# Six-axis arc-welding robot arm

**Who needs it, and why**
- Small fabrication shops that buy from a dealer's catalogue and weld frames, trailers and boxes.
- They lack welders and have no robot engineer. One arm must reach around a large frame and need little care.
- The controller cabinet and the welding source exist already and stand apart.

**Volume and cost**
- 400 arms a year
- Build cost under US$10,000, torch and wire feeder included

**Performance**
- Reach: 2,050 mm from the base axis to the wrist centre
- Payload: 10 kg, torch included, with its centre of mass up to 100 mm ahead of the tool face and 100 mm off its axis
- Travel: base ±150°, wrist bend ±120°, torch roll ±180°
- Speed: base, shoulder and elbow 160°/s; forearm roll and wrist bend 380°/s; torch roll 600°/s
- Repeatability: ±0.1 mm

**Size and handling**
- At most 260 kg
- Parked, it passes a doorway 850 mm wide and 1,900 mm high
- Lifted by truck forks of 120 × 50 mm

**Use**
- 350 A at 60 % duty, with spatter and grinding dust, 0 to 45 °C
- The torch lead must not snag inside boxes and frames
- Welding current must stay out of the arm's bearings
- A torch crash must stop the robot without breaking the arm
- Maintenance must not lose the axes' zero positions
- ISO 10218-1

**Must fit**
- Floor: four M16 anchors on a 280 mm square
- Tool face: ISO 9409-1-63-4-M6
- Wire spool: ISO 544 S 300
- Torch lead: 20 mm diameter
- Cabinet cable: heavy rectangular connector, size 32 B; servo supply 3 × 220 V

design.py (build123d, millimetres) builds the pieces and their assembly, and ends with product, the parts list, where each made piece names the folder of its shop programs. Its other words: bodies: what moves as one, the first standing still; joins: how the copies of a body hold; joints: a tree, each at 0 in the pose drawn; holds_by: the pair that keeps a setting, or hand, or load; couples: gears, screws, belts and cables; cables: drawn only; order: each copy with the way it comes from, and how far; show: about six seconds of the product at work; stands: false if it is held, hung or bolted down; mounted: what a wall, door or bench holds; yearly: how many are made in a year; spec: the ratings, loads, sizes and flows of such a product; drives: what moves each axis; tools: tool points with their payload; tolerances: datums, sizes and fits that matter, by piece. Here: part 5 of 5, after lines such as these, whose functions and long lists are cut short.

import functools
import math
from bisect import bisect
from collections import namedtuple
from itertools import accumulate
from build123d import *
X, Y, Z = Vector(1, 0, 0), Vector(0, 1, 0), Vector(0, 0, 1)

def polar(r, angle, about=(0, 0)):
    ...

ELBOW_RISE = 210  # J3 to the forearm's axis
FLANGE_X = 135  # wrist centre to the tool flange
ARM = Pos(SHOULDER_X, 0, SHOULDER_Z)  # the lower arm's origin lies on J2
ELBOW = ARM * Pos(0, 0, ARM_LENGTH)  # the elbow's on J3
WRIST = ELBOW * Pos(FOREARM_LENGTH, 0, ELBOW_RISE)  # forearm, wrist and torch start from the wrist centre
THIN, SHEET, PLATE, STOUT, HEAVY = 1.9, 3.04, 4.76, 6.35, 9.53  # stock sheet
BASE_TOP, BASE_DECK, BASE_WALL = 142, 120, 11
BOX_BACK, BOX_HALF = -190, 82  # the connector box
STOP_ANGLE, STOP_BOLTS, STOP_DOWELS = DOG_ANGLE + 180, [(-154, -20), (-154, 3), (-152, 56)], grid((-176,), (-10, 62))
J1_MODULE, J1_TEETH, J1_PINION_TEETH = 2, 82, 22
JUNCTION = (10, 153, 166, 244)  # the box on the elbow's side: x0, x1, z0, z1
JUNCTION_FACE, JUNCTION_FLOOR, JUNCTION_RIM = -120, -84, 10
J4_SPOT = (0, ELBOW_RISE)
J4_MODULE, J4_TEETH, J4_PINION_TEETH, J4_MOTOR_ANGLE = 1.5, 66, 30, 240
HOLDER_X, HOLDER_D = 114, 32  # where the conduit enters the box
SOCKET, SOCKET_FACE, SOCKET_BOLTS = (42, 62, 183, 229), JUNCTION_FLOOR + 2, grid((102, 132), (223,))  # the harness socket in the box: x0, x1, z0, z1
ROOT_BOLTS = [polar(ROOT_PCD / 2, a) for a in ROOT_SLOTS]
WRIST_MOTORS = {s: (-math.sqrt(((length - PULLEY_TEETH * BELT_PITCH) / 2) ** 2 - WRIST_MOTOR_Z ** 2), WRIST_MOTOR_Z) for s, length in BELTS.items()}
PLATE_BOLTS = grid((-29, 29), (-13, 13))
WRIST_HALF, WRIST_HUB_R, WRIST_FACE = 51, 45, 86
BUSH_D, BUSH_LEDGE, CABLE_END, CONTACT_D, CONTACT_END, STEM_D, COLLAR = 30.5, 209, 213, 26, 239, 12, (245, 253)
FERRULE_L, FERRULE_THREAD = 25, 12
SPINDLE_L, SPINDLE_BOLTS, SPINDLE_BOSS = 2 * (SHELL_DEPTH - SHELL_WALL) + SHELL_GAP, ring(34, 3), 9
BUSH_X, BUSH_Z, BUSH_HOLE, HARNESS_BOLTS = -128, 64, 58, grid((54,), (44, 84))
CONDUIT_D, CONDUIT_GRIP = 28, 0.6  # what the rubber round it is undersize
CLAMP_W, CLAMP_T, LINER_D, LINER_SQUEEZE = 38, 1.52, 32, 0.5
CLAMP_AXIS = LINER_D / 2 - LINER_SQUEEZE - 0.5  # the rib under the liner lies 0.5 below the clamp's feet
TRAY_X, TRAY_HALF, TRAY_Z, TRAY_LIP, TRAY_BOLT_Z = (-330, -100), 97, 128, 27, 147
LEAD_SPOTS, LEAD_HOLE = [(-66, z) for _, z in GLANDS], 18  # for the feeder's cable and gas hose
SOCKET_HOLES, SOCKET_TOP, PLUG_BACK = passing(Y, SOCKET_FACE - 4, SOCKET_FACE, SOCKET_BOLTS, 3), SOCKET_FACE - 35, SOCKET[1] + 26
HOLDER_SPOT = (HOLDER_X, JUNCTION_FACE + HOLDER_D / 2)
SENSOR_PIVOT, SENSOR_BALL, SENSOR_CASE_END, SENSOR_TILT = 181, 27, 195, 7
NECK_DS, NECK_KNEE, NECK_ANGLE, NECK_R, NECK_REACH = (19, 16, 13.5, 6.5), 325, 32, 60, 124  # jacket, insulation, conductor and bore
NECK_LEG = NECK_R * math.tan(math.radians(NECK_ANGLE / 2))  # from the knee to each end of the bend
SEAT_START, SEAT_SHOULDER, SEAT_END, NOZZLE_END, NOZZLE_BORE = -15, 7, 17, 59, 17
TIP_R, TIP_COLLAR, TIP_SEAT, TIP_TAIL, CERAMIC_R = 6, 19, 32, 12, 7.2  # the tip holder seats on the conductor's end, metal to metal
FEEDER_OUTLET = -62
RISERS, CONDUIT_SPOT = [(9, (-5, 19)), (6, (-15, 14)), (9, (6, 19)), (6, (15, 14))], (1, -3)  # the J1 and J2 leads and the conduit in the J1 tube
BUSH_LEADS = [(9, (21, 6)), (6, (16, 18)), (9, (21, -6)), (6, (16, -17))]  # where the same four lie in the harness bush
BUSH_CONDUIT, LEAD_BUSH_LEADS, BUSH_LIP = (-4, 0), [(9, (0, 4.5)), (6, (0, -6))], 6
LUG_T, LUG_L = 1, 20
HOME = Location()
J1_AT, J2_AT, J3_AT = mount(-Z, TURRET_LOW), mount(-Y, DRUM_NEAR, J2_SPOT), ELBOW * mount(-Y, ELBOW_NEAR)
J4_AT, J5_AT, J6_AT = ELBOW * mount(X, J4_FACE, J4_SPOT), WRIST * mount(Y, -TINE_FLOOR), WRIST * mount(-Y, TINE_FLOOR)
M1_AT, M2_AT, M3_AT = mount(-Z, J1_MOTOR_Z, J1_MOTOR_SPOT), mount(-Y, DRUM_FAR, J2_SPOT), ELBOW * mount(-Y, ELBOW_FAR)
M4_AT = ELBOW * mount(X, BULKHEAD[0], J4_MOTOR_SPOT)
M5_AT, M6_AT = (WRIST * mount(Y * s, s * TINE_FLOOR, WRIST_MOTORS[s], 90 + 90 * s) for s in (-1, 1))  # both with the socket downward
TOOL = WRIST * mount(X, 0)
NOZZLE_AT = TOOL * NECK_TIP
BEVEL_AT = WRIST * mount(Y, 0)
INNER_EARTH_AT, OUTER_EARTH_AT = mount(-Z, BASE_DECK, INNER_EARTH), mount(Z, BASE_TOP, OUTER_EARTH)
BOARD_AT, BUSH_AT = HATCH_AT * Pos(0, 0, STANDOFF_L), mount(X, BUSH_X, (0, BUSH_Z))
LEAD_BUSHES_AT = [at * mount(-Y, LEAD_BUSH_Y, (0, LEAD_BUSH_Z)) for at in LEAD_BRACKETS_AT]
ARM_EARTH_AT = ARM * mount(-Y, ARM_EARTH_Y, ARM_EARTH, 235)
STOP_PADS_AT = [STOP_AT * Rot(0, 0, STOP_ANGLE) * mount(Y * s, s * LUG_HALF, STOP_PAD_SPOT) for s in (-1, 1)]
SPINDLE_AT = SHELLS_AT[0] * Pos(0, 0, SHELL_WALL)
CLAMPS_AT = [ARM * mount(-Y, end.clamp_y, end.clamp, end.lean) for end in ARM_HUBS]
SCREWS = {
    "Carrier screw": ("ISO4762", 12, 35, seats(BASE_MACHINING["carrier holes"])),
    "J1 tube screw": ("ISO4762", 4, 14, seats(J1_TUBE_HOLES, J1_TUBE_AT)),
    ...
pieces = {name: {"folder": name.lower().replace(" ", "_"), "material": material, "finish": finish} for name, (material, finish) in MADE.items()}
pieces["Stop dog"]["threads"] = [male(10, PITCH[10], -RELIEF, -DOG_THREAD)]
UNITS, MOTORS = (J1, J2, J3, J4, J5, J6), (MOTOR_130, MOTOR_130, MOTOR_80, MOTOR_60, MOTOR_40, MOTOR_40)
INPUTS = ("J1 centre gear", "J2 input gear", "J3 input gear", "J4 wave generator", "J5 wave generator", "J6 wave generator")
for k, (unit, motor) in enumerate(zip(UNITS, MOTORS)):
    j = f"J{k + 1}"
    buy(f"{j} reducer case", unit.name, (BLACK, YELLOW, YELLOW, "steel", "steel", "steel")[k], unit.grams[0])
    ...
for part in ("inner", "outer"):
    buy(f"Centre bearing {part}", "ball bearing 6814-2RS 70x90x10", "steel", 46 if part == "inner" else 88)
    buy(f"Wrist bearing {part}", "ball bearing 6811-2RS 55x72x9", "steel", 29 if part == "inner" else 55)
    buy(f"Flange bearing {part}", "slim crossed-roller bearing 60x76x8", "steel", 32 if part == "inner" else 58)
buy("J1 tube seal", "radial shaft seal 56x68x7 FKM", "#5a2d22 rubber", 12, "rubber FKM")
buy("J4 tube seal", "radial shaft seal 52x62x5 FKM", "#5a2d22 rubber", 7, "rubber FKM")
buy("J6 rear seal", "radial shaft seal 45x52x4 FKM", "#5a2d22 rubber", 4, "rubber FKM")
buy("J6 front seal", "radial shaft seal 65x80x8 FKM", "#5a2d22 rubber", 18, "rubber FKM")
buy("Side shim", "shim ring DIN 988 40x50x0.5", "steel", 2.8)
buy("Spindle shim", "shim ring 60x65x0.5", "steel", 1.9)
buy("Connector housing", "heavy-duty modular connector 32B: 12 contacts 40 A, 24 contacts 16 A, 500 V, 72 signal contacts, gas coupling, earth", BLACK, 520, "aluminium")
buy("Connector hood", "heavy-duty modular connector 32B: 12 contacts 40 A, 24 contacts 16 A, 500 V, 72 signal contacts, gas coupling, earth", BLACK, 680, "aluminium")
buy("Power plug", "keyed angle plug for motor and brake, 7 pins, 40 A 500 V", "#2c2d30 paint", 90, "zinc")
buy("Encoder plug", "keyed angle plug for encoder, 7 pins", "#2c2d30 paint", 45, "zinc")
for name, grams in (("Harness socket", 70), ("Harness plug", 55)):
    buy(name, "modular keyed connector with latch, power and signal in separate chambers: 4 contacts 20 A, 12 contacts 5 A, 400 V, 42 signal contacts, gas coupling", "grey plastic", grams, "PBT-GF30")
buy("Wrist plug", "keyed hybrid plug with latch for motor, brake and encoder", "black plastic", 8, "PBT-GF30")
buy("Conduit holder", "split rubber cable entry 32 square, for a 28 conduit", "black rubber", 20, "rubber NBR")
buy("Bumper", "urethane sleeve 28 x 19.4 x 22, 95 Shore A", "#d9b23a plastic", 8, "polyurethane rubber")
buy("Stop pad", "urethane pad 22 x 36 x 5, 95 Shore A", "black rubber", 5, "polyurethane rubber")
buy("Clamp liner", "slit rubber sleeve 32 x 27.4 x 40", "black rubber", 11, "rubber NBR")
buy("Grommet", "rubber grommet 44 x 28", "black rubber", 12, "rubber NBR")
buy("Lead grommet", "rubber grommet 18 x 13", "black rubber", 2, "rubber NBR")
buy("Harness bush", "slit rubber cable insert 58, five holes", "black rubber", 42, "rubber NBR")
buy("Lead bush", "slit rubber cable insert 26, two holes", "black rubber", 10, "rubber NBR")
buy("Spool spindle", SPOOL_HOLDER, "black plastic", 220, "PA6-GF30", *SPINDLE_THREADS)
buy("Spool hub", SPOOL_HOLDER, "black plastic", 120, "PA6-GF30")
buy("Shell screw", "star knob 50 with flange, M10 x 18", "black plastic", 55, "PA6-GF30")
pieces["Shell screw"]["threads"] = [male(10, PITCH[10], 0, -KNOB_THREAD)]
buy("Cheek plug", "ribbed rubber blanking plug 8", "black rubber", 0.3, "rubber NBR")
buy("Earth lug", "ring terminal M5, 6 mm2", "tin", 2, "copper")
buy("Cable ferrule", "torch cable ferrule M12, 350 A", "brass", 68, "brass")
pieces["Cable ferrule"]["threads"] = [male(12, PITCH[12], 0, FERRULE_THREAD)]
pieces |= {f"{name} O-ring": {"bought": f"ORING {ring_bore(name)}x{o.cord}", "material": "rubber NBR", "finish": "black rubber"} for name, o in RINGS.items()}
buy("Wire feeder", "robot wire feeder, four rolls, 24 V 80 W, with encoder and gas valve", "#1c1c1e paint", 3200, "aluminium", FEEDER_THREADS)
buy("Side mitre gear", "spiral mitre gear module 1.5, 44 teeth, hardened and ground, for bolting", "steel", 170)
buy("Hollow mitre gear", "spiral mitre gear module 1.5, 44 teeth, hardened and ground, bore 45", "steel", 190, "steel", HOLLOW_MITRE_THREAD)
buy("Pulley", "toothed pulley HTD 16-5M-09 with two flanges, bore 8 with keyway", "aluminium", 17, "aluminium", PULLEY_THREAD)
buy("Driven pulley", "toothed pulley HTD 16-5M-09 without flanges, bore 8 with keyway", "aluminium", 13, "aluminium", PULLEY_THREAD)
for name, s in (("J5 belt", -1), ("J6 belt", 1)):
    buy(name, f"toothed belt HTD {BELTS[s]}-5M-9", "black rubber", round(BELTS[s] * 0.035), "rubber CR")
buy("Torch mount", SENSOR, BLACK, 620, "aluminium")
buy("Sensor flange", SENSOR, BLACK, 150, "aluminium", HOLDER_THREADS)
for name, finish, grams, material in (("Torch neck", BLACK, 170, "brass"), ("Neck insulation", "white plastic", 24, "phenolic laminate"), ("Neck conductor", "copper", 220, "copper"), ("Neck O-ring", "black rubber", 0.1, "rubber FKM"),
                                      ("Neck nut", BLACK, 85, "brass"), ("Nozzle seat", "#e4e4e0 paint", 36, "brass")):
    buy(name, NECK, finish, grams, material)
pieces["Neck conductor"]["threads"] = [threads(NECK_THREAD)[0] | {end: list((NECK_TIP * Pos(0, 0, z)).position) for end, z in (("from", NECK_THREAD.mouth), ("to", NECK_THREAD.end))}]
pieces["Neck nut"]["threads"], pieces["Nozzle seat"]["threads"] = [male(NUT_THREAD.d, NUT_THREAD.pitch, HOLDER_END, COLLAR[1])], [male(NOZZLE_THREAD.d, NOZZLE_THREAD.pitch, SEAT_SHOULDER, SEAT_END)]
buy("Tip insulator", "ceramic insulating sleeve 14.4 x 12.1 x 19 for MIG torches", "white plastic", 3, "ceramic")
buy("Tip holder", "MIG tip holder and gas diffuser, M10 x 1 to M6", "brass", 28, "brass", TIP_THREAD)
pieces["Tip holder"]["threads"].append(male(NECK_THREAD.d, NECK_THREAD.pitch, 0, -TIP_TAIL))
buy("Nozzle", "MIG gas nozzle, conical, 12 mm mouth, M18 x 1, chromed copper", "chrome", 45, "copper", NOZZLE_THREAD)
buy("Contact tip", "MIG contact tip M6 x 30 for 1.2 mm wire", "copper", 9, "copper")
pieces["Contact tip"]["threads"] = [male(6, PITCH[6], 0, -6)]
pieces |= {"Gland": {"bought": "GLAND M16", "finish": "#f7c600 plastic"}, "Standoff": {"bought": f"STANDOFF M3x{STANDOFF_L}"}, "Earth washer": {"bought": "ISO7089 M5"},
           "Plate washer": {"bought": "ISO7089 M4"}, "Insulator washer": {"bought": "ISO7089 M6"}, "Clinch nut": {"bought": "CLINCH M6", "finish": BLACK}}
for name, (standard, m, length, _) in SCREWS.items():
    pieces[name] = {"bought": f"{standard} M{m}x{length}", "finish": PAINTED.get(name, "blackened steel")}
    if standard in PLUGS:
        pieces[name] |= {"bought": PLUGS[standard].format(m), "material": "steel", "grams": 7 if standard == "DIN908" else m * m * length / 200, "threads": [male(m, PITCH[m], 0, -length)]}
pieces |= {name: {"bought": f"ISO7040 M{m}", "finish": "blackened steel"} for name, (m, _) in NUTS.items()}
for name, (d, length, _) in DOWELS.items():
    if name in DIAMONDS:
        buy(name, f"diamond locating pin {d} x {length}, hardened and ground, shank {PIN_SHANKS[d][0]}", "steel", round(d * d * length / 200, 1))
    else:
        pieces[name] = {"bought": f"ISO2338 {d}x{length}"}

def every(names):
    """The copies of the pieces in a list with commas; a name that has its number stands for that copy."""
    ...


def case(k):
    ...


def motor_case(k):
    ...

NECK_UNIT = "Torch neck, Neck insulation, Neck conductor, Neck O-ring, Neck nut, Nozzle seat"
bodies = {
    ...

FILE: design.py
    "J1 motor": every("J1 rotor, J1 pinion, J1 pinion screw"),
    "J2 motor": every("J2 rotor, J2 input gear, J2 pinion screw"),
    "J3 motor": every("J3 rotor, J3 input gear, J3 pinion screw"),
    "J4 input": every("J4 wave generator, J4 wheel, J4 wheel screw"),
    "J4 motor": every("J4 rotor, J4 pinion, J4 pinion screw"),
    "J5 input": every("J5 wave generator, Driven pulley-1, Pulley screw-3"),
    "J5 motor": every("J5 rotor, Pulley-1, Pulley screw-1"),
    "J6 shaft": every("J6 reducer output, J6 dowel, Bevel shaft, Side shim, Side mitre gear, J6 output screw, Wrist bearing inner"),
    "J6 input": every("J6 wave generator, Driven pulley-2, Pulley screw-4"),
    "J6 motor": every("J6 rotor, Pulley-2, Pulley screw-2"),
}


def hinge(name, on, moves, at, axis, span=None):
    return {"name": name, "type": "hinge", "on": on, "moves": moves, "at": list(at.position), "axis": list(axis)} | ({"range": list(span)} if span else {})


def reduced(k, follower, sign, output=None):
    return {"follows": follower, "drive": output or f"J{k}", "ratio": sign * UNITS[k - 1].ratio, "between": [f"{INPUTS[k - 1]}-1", f"J{k} reducer output-1"], "unit": True}


def drive(k, rated, peak, speed):
    return {"joint": f"J{k}", "by": [f"J{k} stator-1", f"J{k} rotor-1"], "rated": rated, "peak": peak, "speed": speed, "brake": True}


def put(names, way=None, travel=60, **more):
    return {"put": [names] if names[0] == "@" else every(names)} | ({"from": list(way), "travel": travel} if way else {}) | more


def drive_in(name):
    """The step in which a set of screws goes in along its own axis."""
    _, _, length, places = SCREWS[name]
    return put(name, [round(c, 6) for c in Plane(places[0]).z_dir], length + 20)


def single(name, k):
    return drive_in(name) | {"put": [f"{name}-{k}"], "from": [round(c, 6) for c in Plane(SCREWS[name][3][k - 1]).z_dir]}


def group(name, *steps):
    return {"group": name, "steps": list(steps)}


def seal(names, way, travel=30):
    return put(", ".join(f"{name} O-ring" for name in names.split(", ")), way, travel)


def whole_motor(k):
    return put(f"{motor_case(k)}, J{k} rotor")


def whole_reducer(k, way=None, travel=60):
    return put(f"{case(k)}, J{k} reducer output" + (f", {INPUTS[k - 1]}" if k in (1, 4, 5, 6) else ""), way, travel)


def tine_reducer(k, way):
    """With its pulley, which passes no tool once it lies in the tine."""
    return [whole_reducer(k), put(f"Driven pulley-{k - 4}", way, 40), single("Pulley screw", k - 2)]


def wrist_motor(k, way):
    n = k - 4
    washers = ", ".join(f"Plate washer-{(n - 1) * len(PLATE_BOLTS) + i + 1}" for i in range(len(PLATE_BOLTS)))
    return [group(f"J{k} drive", whole_motor(k), put(f"Motor plate-{n}", way, 40), drive_in(f"J{k} motor screw"), put(f"Pulley-{n}", way, 40), single("Pulley screw", n)), put(f"@J{k} drive", way, 160),
            put(washers, way, 40), drive_in(f"J{k} plate screw"), put(f"J{k} belt", in_place="wound"), put(f"Wrist plug-{n}", -Z, 22 if k == 6 else 60)]


# Each belt is laid between the flanges of its motor's pulley, slid on to the driven one, and tensioned by sliding the motor plate
order = [
    group("turret",
          put("Turret"), put("J1 tube seal", -Z, 70), seal("J1 case", -Z),
          group("J1 gearing", whole_reducer(1), put("J1 wheel", Z, 50), drive_in("J1 wheel screw"), put("Centre bearing inner, Centre bearing outer", Z, 20), put("J1 dowel", -Z, 30)),
          put("@J1 gearing", -Z, 90), drive_in("J1 case screw"),
          put("Stop dog", -Z, 70), drive_in("J1 inlet plug"),
          group("base", put("Base"), seal("J1 carrier, J1 outlet", Z)), put("@base", -Z, 60), drive_in("Carrier screw"), seal("J1 tube", -Z, 140),
          put("J1 guard tube", -Z, 340), drive_in("J1 tube screw"), put("J1 tube mouth", path=[[0, 0, 12], [0, -160, 0]]), put("Earth lug-1", -Z, 140), drive_in("Inner earth screw")),
    put("@turret"), drive_in("Base plug"), put("Right stop dowel, Left stop dowel", Z, 30),
    group("stop block", put("Stop block"), *[put(f"Stop pad-{k + 1}", [round(c, 6) for c in Plane(at).z_dir], 10) for k, at in enumerate(STOP_PADS_AT)]),
    put("@stop block", path=[[0, 0, 12.5], [-90, 0, 0]]), drive_in("Stop block screw"), put("Earth washer", Z, 20), drive_in("Outer earth screw"),
    *[step for k, way in ((1, Y), (2, -Y), (3, -Y), (4, Y)) for step in (put(f"Fork bracket-{k}", way, 40), single("Fork screw", 2 * k - 1), single("Fork screw", 2 * k))],
    group("panel", put("Connector panel"), put("Connector housing", -X, 40), drive_in("Connector screw"), put("Connector hood", -X, 40),
          group("harness bracket", put("Harness bracket"), put("Harness bush", -X, 20)), put("@harness bracket", X, 30), drive_in("Harness bracket screw")),
    put("@panel", -X, 90), drive_in("Panel screw"),
    group("hatch", put("Battery hatch"), put("Standoff", -Y, 20), put("Battery board", Y, 20), drive_in("Board screw")), put("@hatch", -Y, 40), drive_in("Hatch screw"),
    *[step for k in (1, 2) for step in (group(f"lead bracket {k}", put(f"Lead bracket-{k}"), put(f"Lead bush-{k}", Y, 20)), put(f"@lead bracket {k}", Y, 120))], drive_in("Lead bracket screw"),
    group("J1 drive", whole_motor(1), put("J1 pinion", -Z, 60), drive_in("J1 pinion screw")), seal("J1 motor", Z), put("@J1 drive", Z, 320), drive_in("J1 motor screw"),
    seal("J2 case", -Y, 40), whole_reducer(2, -Y, 90), drive_in("J2 case screw"),
    group("J2 drive", whole_motor(2), put("J2 input gear", -Y, 70), drive_in("J2 pinion screw")), seal("J2 motor", Y), put("@J2 drive", Y, 130), drive_in("J2 motor screw"), drive_in("Turret plug"),
    put("Power plug-1, Encoder plug-1", Y, 30), put("Power plug-2, Encoder plug-2", -Z, 30), put("J2 dowel", -Y, 30),
    group("lower arm", put("Lower arm"), *[step for k in (1, 2) for step in (group(f"bumper {k}", put(f"Bumper pin-{k}"), put(f"Bumper-{k}", -Y, 55)), put(f"@bumper {k}", Y, 40))],
          drive_in("Bumper screw"), drive_in("Arm plug"), seal("J2 carrier, J3 carrier", Y)),
    put("@lower arm", -Y, 80), drive_in("J2 output screw"), put("Earth lug-2", -Y, 110), drive_in("Arm earth screw"),
    group("elbow",
          put("Elbow housing"), drive_in("J3 inlet plug"), seal("J3 case", -Y, 40), seal("J3 motor", Y), whole_reducer(3, -Y, 70), drive_in("J3 case screw"), put("J3 dowel", -Y, 30),
          group("J3 drive", whole_motor(3), put("J3 input gear", -Y, 50), drive_in("J3 pinion screw")), put("@J3 drive", Y, 130), drive_in("J3 motor screw"), put("Motor cap", Y, 170), drive_in("Cap screw"),
          put("J4 tube seal", -X, 130), seal("J4 case", X, 60), seal("J4 motor", -X, 130),
          group("J4 gearing", whole_reducer(4), put("J4 wheel", -X, 30), drive_in("J4 wheel screw")), put("@J4 gearing", X, 100), drive_in("J4 case screw"),
          group("adapter", put("Forearm adapter"), put("J4 dowel", -X, 30), seal("J4 output", -X), seal("J4 tube", X)), put("@adapter", X, 40), drive_in("J4 output screw"), put("J4 guard tube", X, 140), drive_in("J4 tube screw"), put("Root dowel", X, 30),
          group("J4 drive", whole_motor(4), put("J4 pinion", X, 40), drive_in("J4 pinion screw")), put("@J4 drive", -X, 160), drive_in("J4 motor screw"),
          group("rear cover", put("Rear cover"), put("Grommet", -X, 20)), put("@rear cover", -X, 30), drive_in("Rear cover screw"), put("Gland", -X, 30)),
    put("@elbow", Y, 80), drive_in("J3 output screw"),
    group("forearm",
          put("Forearm"),
          group("wrist body", put("Wrist body"), put("J5 dowel", -Y, 30), put("J6 rear seal", X, 80), drive_in("Wrist port plug")), put("@wrist body", X, 130),
          group("J5 gearing", *tine_reducer(5, -Y)), put("@J5 gearing", -Y, 70), drive_in("J5 case screw"), drive_in("J5 output screw"), put("Cheek plug", Y, 70),
          group("J6 spindle", put("J6 spindle"), put("Hollow mitre gear", -X, 50), drive_in("Hollow mitre screw"), put("Spindle shim", X, 20), put("Flange bearing inner, Flange bearing outer", X, 20), put("Spindle dowel", X, 20)),
          put("@J6 spindle", X, 90), seal("J6 housing", X), group("J6 housing", put("J6 housing"), put("J6 front seal", X, 20)), put("@J6 housing", X, 30), drive_in("J6 housing screw"),
          put("Wrist sleeve", X, 110), put("Tool flange", X, 40), drive_in("Tool flange screw"),
          group("J6 gearing", *tine_reducer(6, Y), put("J6 dowel", -Y, 20), group("bevel shaft", put("Bevel shaft"), put("Wrist bearing inner, Wrist bearing outer", Y, 20)), put("@bevel shaft", -Y, 30),
                put("Side shim", -Y, 20), put("Side mitre gear", -Y, 25), drive_in("J6 output screw")),
          put("@J6 gearing", Y, 80), drive_in("J6 case screw"), *wrist_motor(5, -Y), *wrist_motor(6, Y),
          put("Right tine cover", -Y, 30), drive_in("Right cover screw"), put("Left tine cover", Y, 30), drive_in("Left cover screw")),
    put("@forearm", X, 40), *[put(f"Root screw-{k + 1}", path=[[35, 0, 0], [0, round(y), round(z)]]) for k, (y, z) in enumerate(ROOT_BOLTS)],
    put("Clamp liner", -Y, 80), put("Conduit clamp", -Y, 80), drive_in("Clamp screw"), put("Arm cover", -Y, 20), drive_in("Arm cover screw"),
    put("Harness socket", -Y, 60), put("Socket screw", -Y, 60), put("Harness plug", path=[[10, 0, 0], [0, -60, 0]]), put("Conduit holder", -Y, 50), put("Lid gasket", -Y, 20), put("Junction lid", -Y, 20), drive_in("Lid screw"),
    group("feeder bracket", put("Feeder tray"), put("Feeder stay", -Z, 20), drive_in("Tray screw"), put("Tray nut", -Z, 20),
          group("side plate", put("Feeder side plate"), put("Clinch nut", -Y, 10)), put("@side plate", -Y, 20), drive_in("Side plate screw"), put("Side plate nut", Y, 15),
          group("front plate", put("Feeder front plate"), put("Lead grommet", -X, 20)), put("@front plate", X, 20), drive_in("Front plate screw"), put("Front plate nut", -X, 15), put("Wire feeder", -X, 160), drive_in("Feeder screw")),
    put("@feeder bracket", -X, 60), drive_in("Stay screw"),
    put("Spool bracket", Y, 20), drive_in("Spool bracket screw"), put("Spool shell-1", Y, 80), put("Spool spindle, Spool hub", Y, 80), drive_in("Spindle screw"), put("Spool shell-2", Y, 80), put("Shell screw", Y, 40),
    put("Tool dowel", X, 20), put("Insulator", X, 20), put("Insulator washer", X, 20), drive_in("Insulator screw"), put("Mount dowel", X, 20), put("Torch mount, Sensor flange", X, 40), drive_in("Mount screw"), put("Holder dowel", X, 20),
    group("neck holder", put("Neck holder"), put("Neck bush", X, 90), put("Neck key", Y, 20)), put("@neck holder", X, 40), drive_in("Holder screw"),
    group("cable end", put("Cable socket"), put("Cable ferrule", -X, 30)), put("@cable end", X, 90),
    put(NECK_UNIT, X, 60), *[put(name, Plane(NOZZLE_AT).z_dir, 60) for name in ("Tip insulator", "Tip holder", "Contact tip", "Nozzle")],
]


def lead(d, *runs, finish="black rubber"):
    """A cable through points. Each run is a body, the place that its points count from, and the points."""
    spots = [(name, (at * Pos(*p)).position) for name, at, *points in runs for p in points]
    legs = [b - a for (_, a), (_, b) in zip(spots, spots[1:])]
    ways = [legs[0], *(a * (b.length / a.length) + b * (a.length / b.length) for a, b in zip(legs, legs[1:])), legs[-1]]
    return {"d": d, "finish": finish, "through": [[name, [round(c, 1) for c in p], [round(c, 3) for c in way.normalized()]] for (name, p), way in zip(spots, ways)]}


INSERT_X = BOX_BACK - PLATE + 14  # where the cables leave the connector
GLAND_END = JUNCTION[0] - 24


def through_bush(body_name, at, spot, way=1):
    return body_name, at, *[(*spot, z) for z in (-BUSH_LIP, SHEET + BUSH_LIP)[::way]]


def through_clamp(k):
    return "lower arm", CLAMPS_AT[k], *[(0, along * CLAMP_W / 2, CLAMP_AXIS) for along in (-1.1, -0.9, 0.9, 1.1)]


def riser_lead(k, bend, rise, *points):
    """From the connector through the harness bush, up the J1 tube beside the conduit, and through a lead bush on the turret to a plug."""
    (d, (u, v)), spot = RISERS[k], BUSH_LEADS[k][1]
    return lead(d, ("base", HOME, (INSERT_X, spot[0], BUSH_Z + spot[1] + 6)), through_bush("base", BUSH_AT, spot), ("base", HOME, *bend, (u, v, 170)), ("turret", HOME, (u, v, 270), *rise),
                through_bush("turret", LEAD_BUSHES_AT[k // 2], LEAD_BUSH_LEADS[k % 2][1], -1), ("turret", HOME, *points))


def socket_lead(d, x, z, *points):
    """From the back of the socket into the barrel."""
    return d, ("elbow", ELBOW, (x, SOCKET_FACE, z), (x, SOCKET_FACE + 10, z), *points)


def wrist_lead(side, z, *points):
    """From the socket round into the J4 tube, beside the torch cable, and along the forearm's wall."""
    return lead(*socket_lead(7, 50, z, (52, -42, z), (64, -22, z - 2), (88, -15.5, ELBOW_RISE + side), (110, -15.5, ELBOW_RISE + side)),
                ("forearm", WRIST, (-798, -15.5, side), (-765, -29, side), (-725, -41, side), (-680, -43, side), (-600, -42.5, side), (-520, -43.5, side), *points))


def feeder_lead(d, y, z, socket_z, end, finish="black rubber"):
    return lead(d, ("elbow", ELBOW, (SOCKET[0], y, socket_z), (30, -102, z), (12, -102, z), (GLAND_END, -102, z), (-48, -90, z), (-84, -69, z), (TRAY_X[1] - 5, LEAD_SPOTS[0][0] + 1, z), *end), finish=finish)


def bundle(x, z):
    """A third of the harness, from the conduit's end to its plug."""
    (_, y), mouth = HOLDER_SPOT, JUNCTION[2] + JUNCTION_RIM + 4
    r = min(x - PLUG_BACK, z - mouth) - 1
    return lead(7, ("elbow", ELBOW, (x, y, mouth), *[(u, y, v) for u, v in (polar(r, a, (x - r, z - r)) for a in (0, 30, 60, 90))], (PLUG_BACK, y, z)))


# The torch cable lies in a loose spiral in the forearm, which holds the 70 mm that J5 draws out at 135 degrees
SPIRAL_X, SPIRAL_TURNS, SPIRAL_R = (-800, -294), 2, 28
SPIRAL = [(SPIRAL_X[0] + (SPIRAL_X[1] - SPIRAL_X[0]) * t, *polar(SPIRAL_R * (1 - (2 * t - 1) ** 4) ** 1.5, 80 + 360 * SPIRAL_TURNS * (t - 1))) for t in (k / 24 for k in range(25))]
TORCH_RUN = [("elbow", ELBOW, (FEEDER_OUTLET, *J4_SPOT), (-8, *J4_SPOT), (100, *J4_SPOT)), ("forearm", WRIST, *SPIRAL, (-250, 0, 4), (-200, 0, 28), (-160, 0, 50), (-125, 0, 56), (-90, 0, 50), (-50, 0, 26)),
             ("wrist", WRIST, (0, 0, 2), (40, 0, 0)), ("torch", WRIST, (100, 0, 0))]
# The conduit up to its first clamp. Across the elbow it is 450 long, which keeps its bends over two diameters through the range of J3
CONDUIT_RUN = [("base", HOME, (INSERT_X, BUSH_CONDUIT[0], BUSH_Z + 2)), through_bush("base", BUSH_AT, BUSH_CONDUIT), ("base", HOME, (-83, -4, 65), (-24, -4, 90), (0, -3, 148), (*CONDUIT_SPOT, 200)),
               ("turret", HOME, (4, -1, 250), (1, -19, 334), (-7, -75, 356), (-11, -122, 337), (-3, -168, 293), (29, -212, 267), (84, -262, 271), (120, -287, 312)),
               ("lower arm", ARM, (-30, -293, -88), (-39, -268, -16), (-42, -238, 48)), through_clamp(0), ("lower arm", ARM, (-14, -224, 172))]

# The controller cabinet and the welding source stand apart, with the mains fuses; their cables and the gas end at the base connector.
# Rails: 3 x 220 V from six servo drives (cut by the stop button's contactors); 24 V 4 A for brakes, from the brake relays; 5 V 1.2 A for the encoders, backed by the
# 3.6 V cell on the battery board through a diode and 100 ohms, and for eight minutes by its 0.22 F capacitor; 24 V 4 A for the wire feeder and its gas valve, from the welding source.
# J1, J2: drives 1 and 2, 12 A (34 A peak); 4 x 1.5 + 2 x 0.5 mm2 on 40 A contacts to the power plug (brake 0.9 A); 3 screened pairs to the encoder plug.
# J3: drive 3, 6 A (18 A peak), 4 x 0.75 + 2 x 0.25 mm2 on 40 A and 20 A contacts (brake 0.5 A). J4: drive 4, 1.7 A (5 A peak), 4 x 0.5 + 2 x 0.25 mm2 (brake 0.3 A). Each has an encoder lead of 3 pairs.
# J5, J6: drives 5 and 6, 1.4 A (4 A peak); one hybrid cable each for motor, brake (0.3 A) and encoder.
# Each motor's thermal protector reports through its encoder, and its drive trips.
# The collision sensor's normally closed switch lies in the stop circuit (24 V, 10 mA), on two control cores of the torch cable and two of the feeder's.
# The connector's earth is wired to the base, and through the conduit to the lower arm; each motor's earth core earths the link that it is screwed to.
# The leads of J3 to J6, the feeder's cable and the gas hose fill two thirds of the conduit, which is drawn as one cable up to the elbow's box, and as three bundles from there to the plug
cables = [
    lead(CONDUIT_D, *CONDUIT_RUN, ("lower arm", ARM, (-40, -206, 270), (-62, -200, 440), (-42, -200, 660)),
         ("lower arm", CLAMPS_AT[1], (0, -60, 11)), through_clamp(1), ("lower arm", ARM, (-23, -240, 862)),
         ("elbow", ELBOW, (-1, -283, 26), (53, -307, 46), (117, -268, 74), (127, -230, 80), (115, -145, 94), (114, -107, 138), (*HOLDER_SPOT, 153), (*HOLDER_SPOT, 163), (*HOLDER_SPOT, JUNCTION[2] + JUNCTION_RIM + 4))),
    bundle(HOLDER_X - 8, 200), bundle(HOLDER_X, 210), bundle(HOLDER_X + 8, 220),
    riser_lead(0, [(-70, 22, 72), (-24, 22, 87), (-6, 18, 125)], [(-6, 19, 322), (-24, 22, 360), (-62, 30, 372), (-86, 55, 367)], (-90, 125, 378), (-90, 165, 430), (-78, 196, 480), (-45, 207, 494), (-23, 207, 494)),
    riser_lead(1, [(-70, 17, 84), (-34, 17, 92), (-16, 14, 122)], [(-16, 14, 318), (-32, 16, 348), (-68, 25, 358), (-86, 55, 355)], (-92, 125, 362), (-102, 170, 420), (-96, 186, 505), (-60, 185, 548), (-19.5, 185, 552)),
    riser_lead(2, [(-70, 22, 59), (-16, 22, 80), (5, 19, 125)], [(7, 19, 322), (25, 22, 360), (62, 30, 372), (86, 55, 367)], (91, 150, 366), (101, 188, 367), (126, 201, 367), (137, 201, 367)),
    riser_lead(3, [(-70, 17, 47), (-10, 16, 70), (14, 14, 125)], [(16, 14, 318), (32, 16, 348), (68, 25, 358), (86, 55, 355)], (86, 150, 352), (86, 215, 368), (104, 251, 385), (130, 259, 389), (140.5, 259, 389)),
    lead(4, ("base", BOARD_AT, (0, 30, 8), (0, 30, 16)), ("base", HOME, (-150, -45, 101), (-143, -44, 76), (-138, -48, 50), (-146, -50, 33), (-162, -46, 32), (-167, -38, 48), (-167, -31, 66), (INSERT_X, -27, 78))),  # the encoders' back-up, with a loop for the hatch

    lead(*socket_lead(7, 57, 197, (60, -40, 196), (62, -4, 188), (62, 6, 160), (62, 5, 126), (52, -14, 100), (20, -25, 66), (0, -10, 48), (-2.5, 14, 47), (-2.5, 60, 45), (-2.5, 106, 45))),
    lead(*socket_lead(4, 49, 199, (52, -40, 197), (52, -4, 188), (52, 6, 160), (52, 4, 124), (46, -9, 104), (24, -17, 64), (7, -7, 48), (5, 14, 47), (13, 70, 44), (13, 126, 43), (13, 140, 42))),
    lead(*socket_lead(6, 47, 189, (42, -58, 186), (37, -45, 183))),
    lead(*socket_lead(4, 45, 224, (36, -58, 218), (22, -48, 198), (14, -40, 184), (14, -29, 181))),
    wrist_lead(-4.5, 208, (-450, -44, 0), (-405, -28, 10), (-375, -14, 16), (WRIST_MOTORS[1][0] - 8, -13.5, 17)),
    wrist_lead(4.5, 216, (-450, -44, 10), (-405, -20, 26), (-365, 8, 17.5), (-325, 13.5, 17), (WRIST_MOTORS[-1][0] - 8, 13.5, 17)),
    feeder_lead(9, -102, 194, 194, ((-128, -56, 189), (-143, -39, 177), (-146, -26, 172))),  # the feeder's motor, encoder and valve
    feeder_lead(8, -102, 221, 221, ((-128, -56, 225), (-143, -39, 237), (-146, -26, 241)), "black plastic"),  # the gas hose
    # The torch cable: wire, current and gas
    lead(20, *TORCH_RUN, ("torch", WRIST, (150, 0, 0)), ("neck", WRIST, (CABLE_END - FERRULE_L, 0, 0))),
    lead(3, *TORCH_RUN, ("torch", WRIST, (130, 0, 7), (152, 0, 13), (162, 0, 19))),  # its control cores leave it for the collision sensor's switch
    # The steel liner guides the wire to the contact tip, and the gas flows round it. It is drawn from where it leaves the torch cable
    lead(3.8, ("neck", WRIST, (CABLE_END - FERRULE_L, 0, 0), (NECK_KNEE - 40, 0, 0), (NECK_KNEE - NECK_LEG, 0, 0)),
         ("neck", NOZZLE_AT, (0, 0, NECK_LEG - NECK_REACH), (0, 0, 40 - NECK_REACH), (0, 0, TIP_SEAT - 6)), finish="steel"),
    lead(4.5, ("base", HOME, (INSERT_X, -10, 108), (-130, -6, 109), (-92, 0, 113)), ("base", INNER_EARTH_AT, (-LUG_L - 6, 0, 3.4), (-LUG_L, 0, 2.9)), finish="green plastic"),  # protective earth
    lead(4.5, *CONDUIT_RUN, ("lower arm", ARM, (-12, -220, 198), (4, -216, 214), (21, -213, 200), (27, -213, 165), (34, -213, 120), (44, -213, 70), (48, -210, 24), (50, -194, 6)),
         ("lower arm", ARM_EARTH_AT, (-LUG_L - 4, 0, 4), (-LUG_L, 0, 2.9)), finish="green plastic"),  # the lower arm's earth leaves the conduit above the first clamp
]
product = {
    "name": "Six-axis hollow-wrist welding robot, 10 kg, 2050 mm",
    "yearly": 400,
    "pieces": pieces,
    "bodies": bodies,
    "joins": [*[[f"Standoff-{k}", "Battery hatch-1", "press"] for k in range(1, 5)], *[[nut_copy, "Feeder side plate-1", "press"] for nut_copy in every("Clinch nut")],
              *[[f"J{k} dowel-1", f"J{k} reducer output-1", "press"] for k in (1, 2, 3, 5, 6)], ["J4 dowel-1", "Forearm adapter-1", "press"],
              *[[f"{pin}-1", f"{seat_in}-1", "press"] for pin, seat_in in (("Root dowel", "Forearm adapter"), ("Spindle dowel", "J6 spindle"), ("Tool dowel", "Tool flange"), ("Mount dowel", "Insulator"), ("Holder dowel", "Sensor flange"),
                                                                          ("Neck key", "Neck holder"), ("Right stop dowel", "Base"), ("Left stop dowel", "Base"))],
              ["J1 tube seal-1", "Turret-1", "press"], ["J4 tube seal-1", "Elbow housing-1", "press"], ["J6 rear seal-1", "Wrist body-1", "press"], ["J6 front seal-1", "J6 housing-1", "press"],
              ["Harness bush-1", "Harness bracket-1", "press"], *[[f"Lead bush-{k}", f"Lead bracket-{k}", "press"] for k in (1, 2)], *[[f"Bumper-{k}", f"Bumper pin-{k}", "press"] for k in (1, 2)],
              ["J1 tube mouth-1", "J1 guard tube-1", "press"], *[[plug, "Wrist body-1", "press"] for plug in every("Cheek plug")], *[[pad, "Stop block-1", "glue"] for pad in every("Stop pad")],
              ["Centre bearing inner-1", "J1 centre gear-1", "press"], ["Centre bearing outer-1", "Turret-1", "glue"], ["Wrist bearing inner-1", "Bevel shaft-1", "press"], ["Wrist bearing outer-1", "Wrist body-1", "glue"],
              ["Flange bearing inner-1", "J6 spindle-1", "press"], ["Hollow mitre gear-1", "J6 spindle-1", "press"],
              ["Harness plug-1", "Harness socket-1", "press"], ["Wrist plug-1", "J5 brake-1", "press"], ["Wrist plug-2", "J6 brake-1", "press"],
              *[[f"{plug}-{k}", f"J{k} {part}-1", "press"] for k in (1, 2) for plug, part in (("Power plug", "brake"), ("Encoder plug", "encoder"))]],
    "joints": [hinge("J1", "base", "turret", J1_AT, Z, (-170, 170)), hinge("J2", "turret", "lower arm", J2_AT, Y, (-100, 155)), hinge("J3", "lower arm", "elbow", J3_AT, Y, (-180, 80)),
               hinge("J4", "elbow", "forearm", J4_AT, X, (-170, 170)), hinge("J5", "forearm", "wrist", J5_AT, Y, (-135, 135)), hinge("J6", "wrist", "torch", TOOL * Pos(0, 0, WRIST_FACE), X, (-205, 205)),
               hinge("J1 input", "turret", "J1 input", J1_AT, Z), hinge("J1 motor", "turret", "J1 motor", M1_AT, Z), hinge("J2 motor", "turret", "J2 motor", M2_AT, Y), hinge("J3 motor", "elbow", "J3 motor", M3_AT, Y),
               hinge("J4 input", "elbow", "J4 input", J4_AT, X), hinge("J4 motor", "elbow", "J4 motor", M4_AT, X), hinge("J5 input", "forearm", "J5 input", J5_AT, Y), hinge("J5 motor", "forearm", "J5 motor", M5_AT, Y),
               hinge("J6 shaft", "wrist", "J6 shaft", BEVEL_AT * Pos(0, 0, WRIST_HALF), Y), hinge("J6 input", "forearm", "J6 input", J6_AT, Y), hinge("J6 motor", "forearm", "J6 motor", M6_AT, Y),
               hinge("Spool", "turret", "spool hub", SPINDLE_AT * Pos(0, 0, SPINDLE_L / 2), Y) | {"holds_by": ["Spool hub-1", "Spool spindle-1"]},
               hinge("Collision", "torch", "neck", TOOL * Pos(0, 0, SENSOR_PIVOT), X)
               | {"type": "ball", "range": {way: [-SENSOR_TILT, SENSOR_TILT] for way in ("tilt", "lean", "turn")}, "holds_by": ["Sensor flange-1", "Torch mount-1"]}],
    "couples": [reduced(1, "J1 input", 1), reduced(2, "J2 motor", 1), reduced(3, "J3 motor", -1), reduced(4, "J4 input", -1), reduced(5, "J5 input", -1), reduced(6, "J6 input", -1, "J6 shaft"),
                {"follows": "J1 motor", "drive": "J1 input", "ratio": -J1_TEETH / J1_PINION_TEETH, "between": ["J1 pinion-1", "J1 wheel-1"]},
                {"follows": "J4 motor", "drive": "J4 input", "ratio": -J4_TEETH / J4_PINION_TEETH, "between": ["J4 pinion-1", "J4 wheel-1"]},
                {"follows": "J5 motor", "drive": "J5 input", "between": ["Pulley-1", "Driven pulley-1"], "belt": "J5 belt-1"},
                {"follows": "J6 shaft", "drive": "J6", "ratio": -1, "between": ["Side mitre gear-1", "Hollow mitre gear-1"]},
                {"follows": "J6 motor", "drive": "J6 input", "between": ["Pulley-2", "Driven pulley-2"], "belt": "J6 belt-1"}],
    "drives": [drive(1, 980, 2450, 190), drive(2, 1110, 3060, 180), drive(3, 355, 1020, 190), drive(4, 30, 90, 430), drive(5, 29, 56, 430), drive(6, 16, 42, 700) | {"with": "J5"}],
    "tools": [{"on": "Tool flange-1", "at": list((WRIST * Pos(FLANGE_X, 0, 0)).position), "payload_kg": 10}],
    "cables": cables,
    "order": order,
    "show": [{"move": {"J1": -35, "J2": 25, "J3": 15, "J5": 20}, "seconds": 1.2},
             {"light": True, "move": {"J1": 25, "J2": 30, "J3": 8, "J4": 25, "J5": 35, "J6": -40}, "seconds": 2, "steady": True},
             {"move": {"J1": 60, "J2": -10, "J3": -15, "J4": -90, "J5": 60, "J6": 170}, "seconds": 1.2},
             {"move": {"J1": 20, "J2": 35, "J3": 5, "J4": -30, "J5": 45, "J6": -60}, "seconds": 1.2},
             {"move": {f"J{k}": 0 for k in range(1, 7)}, "seconds": 1.2}],
    # Both of the stop block's dowels are round, to share the blow, so each pair of holes is reamed in one set-up to close positions
    "tolerances": {name: {"features": [{"at": [*spot, z], "d": 10, "size": "H7", "position": 0.02} for spot in STOP_DOWELS]} for name, z in (("Base", BASE_TOP - 6), ("Stop block", 6))},
    "stands": False,
    "mounted": ["Base-1"],
    "spec": {"grams": 230000,
             "flows": [{"of": "argon", "bar": 0.1, "in": list((WRIST * Pos(CABLE_END + 3, 0, 0)).position), "out": list((NOZZLE_AT * Pos(0, 4, NOZZLE_END - 2)).position), "bore": 2}]},  # shielding gas, behind the feeder's valve
}
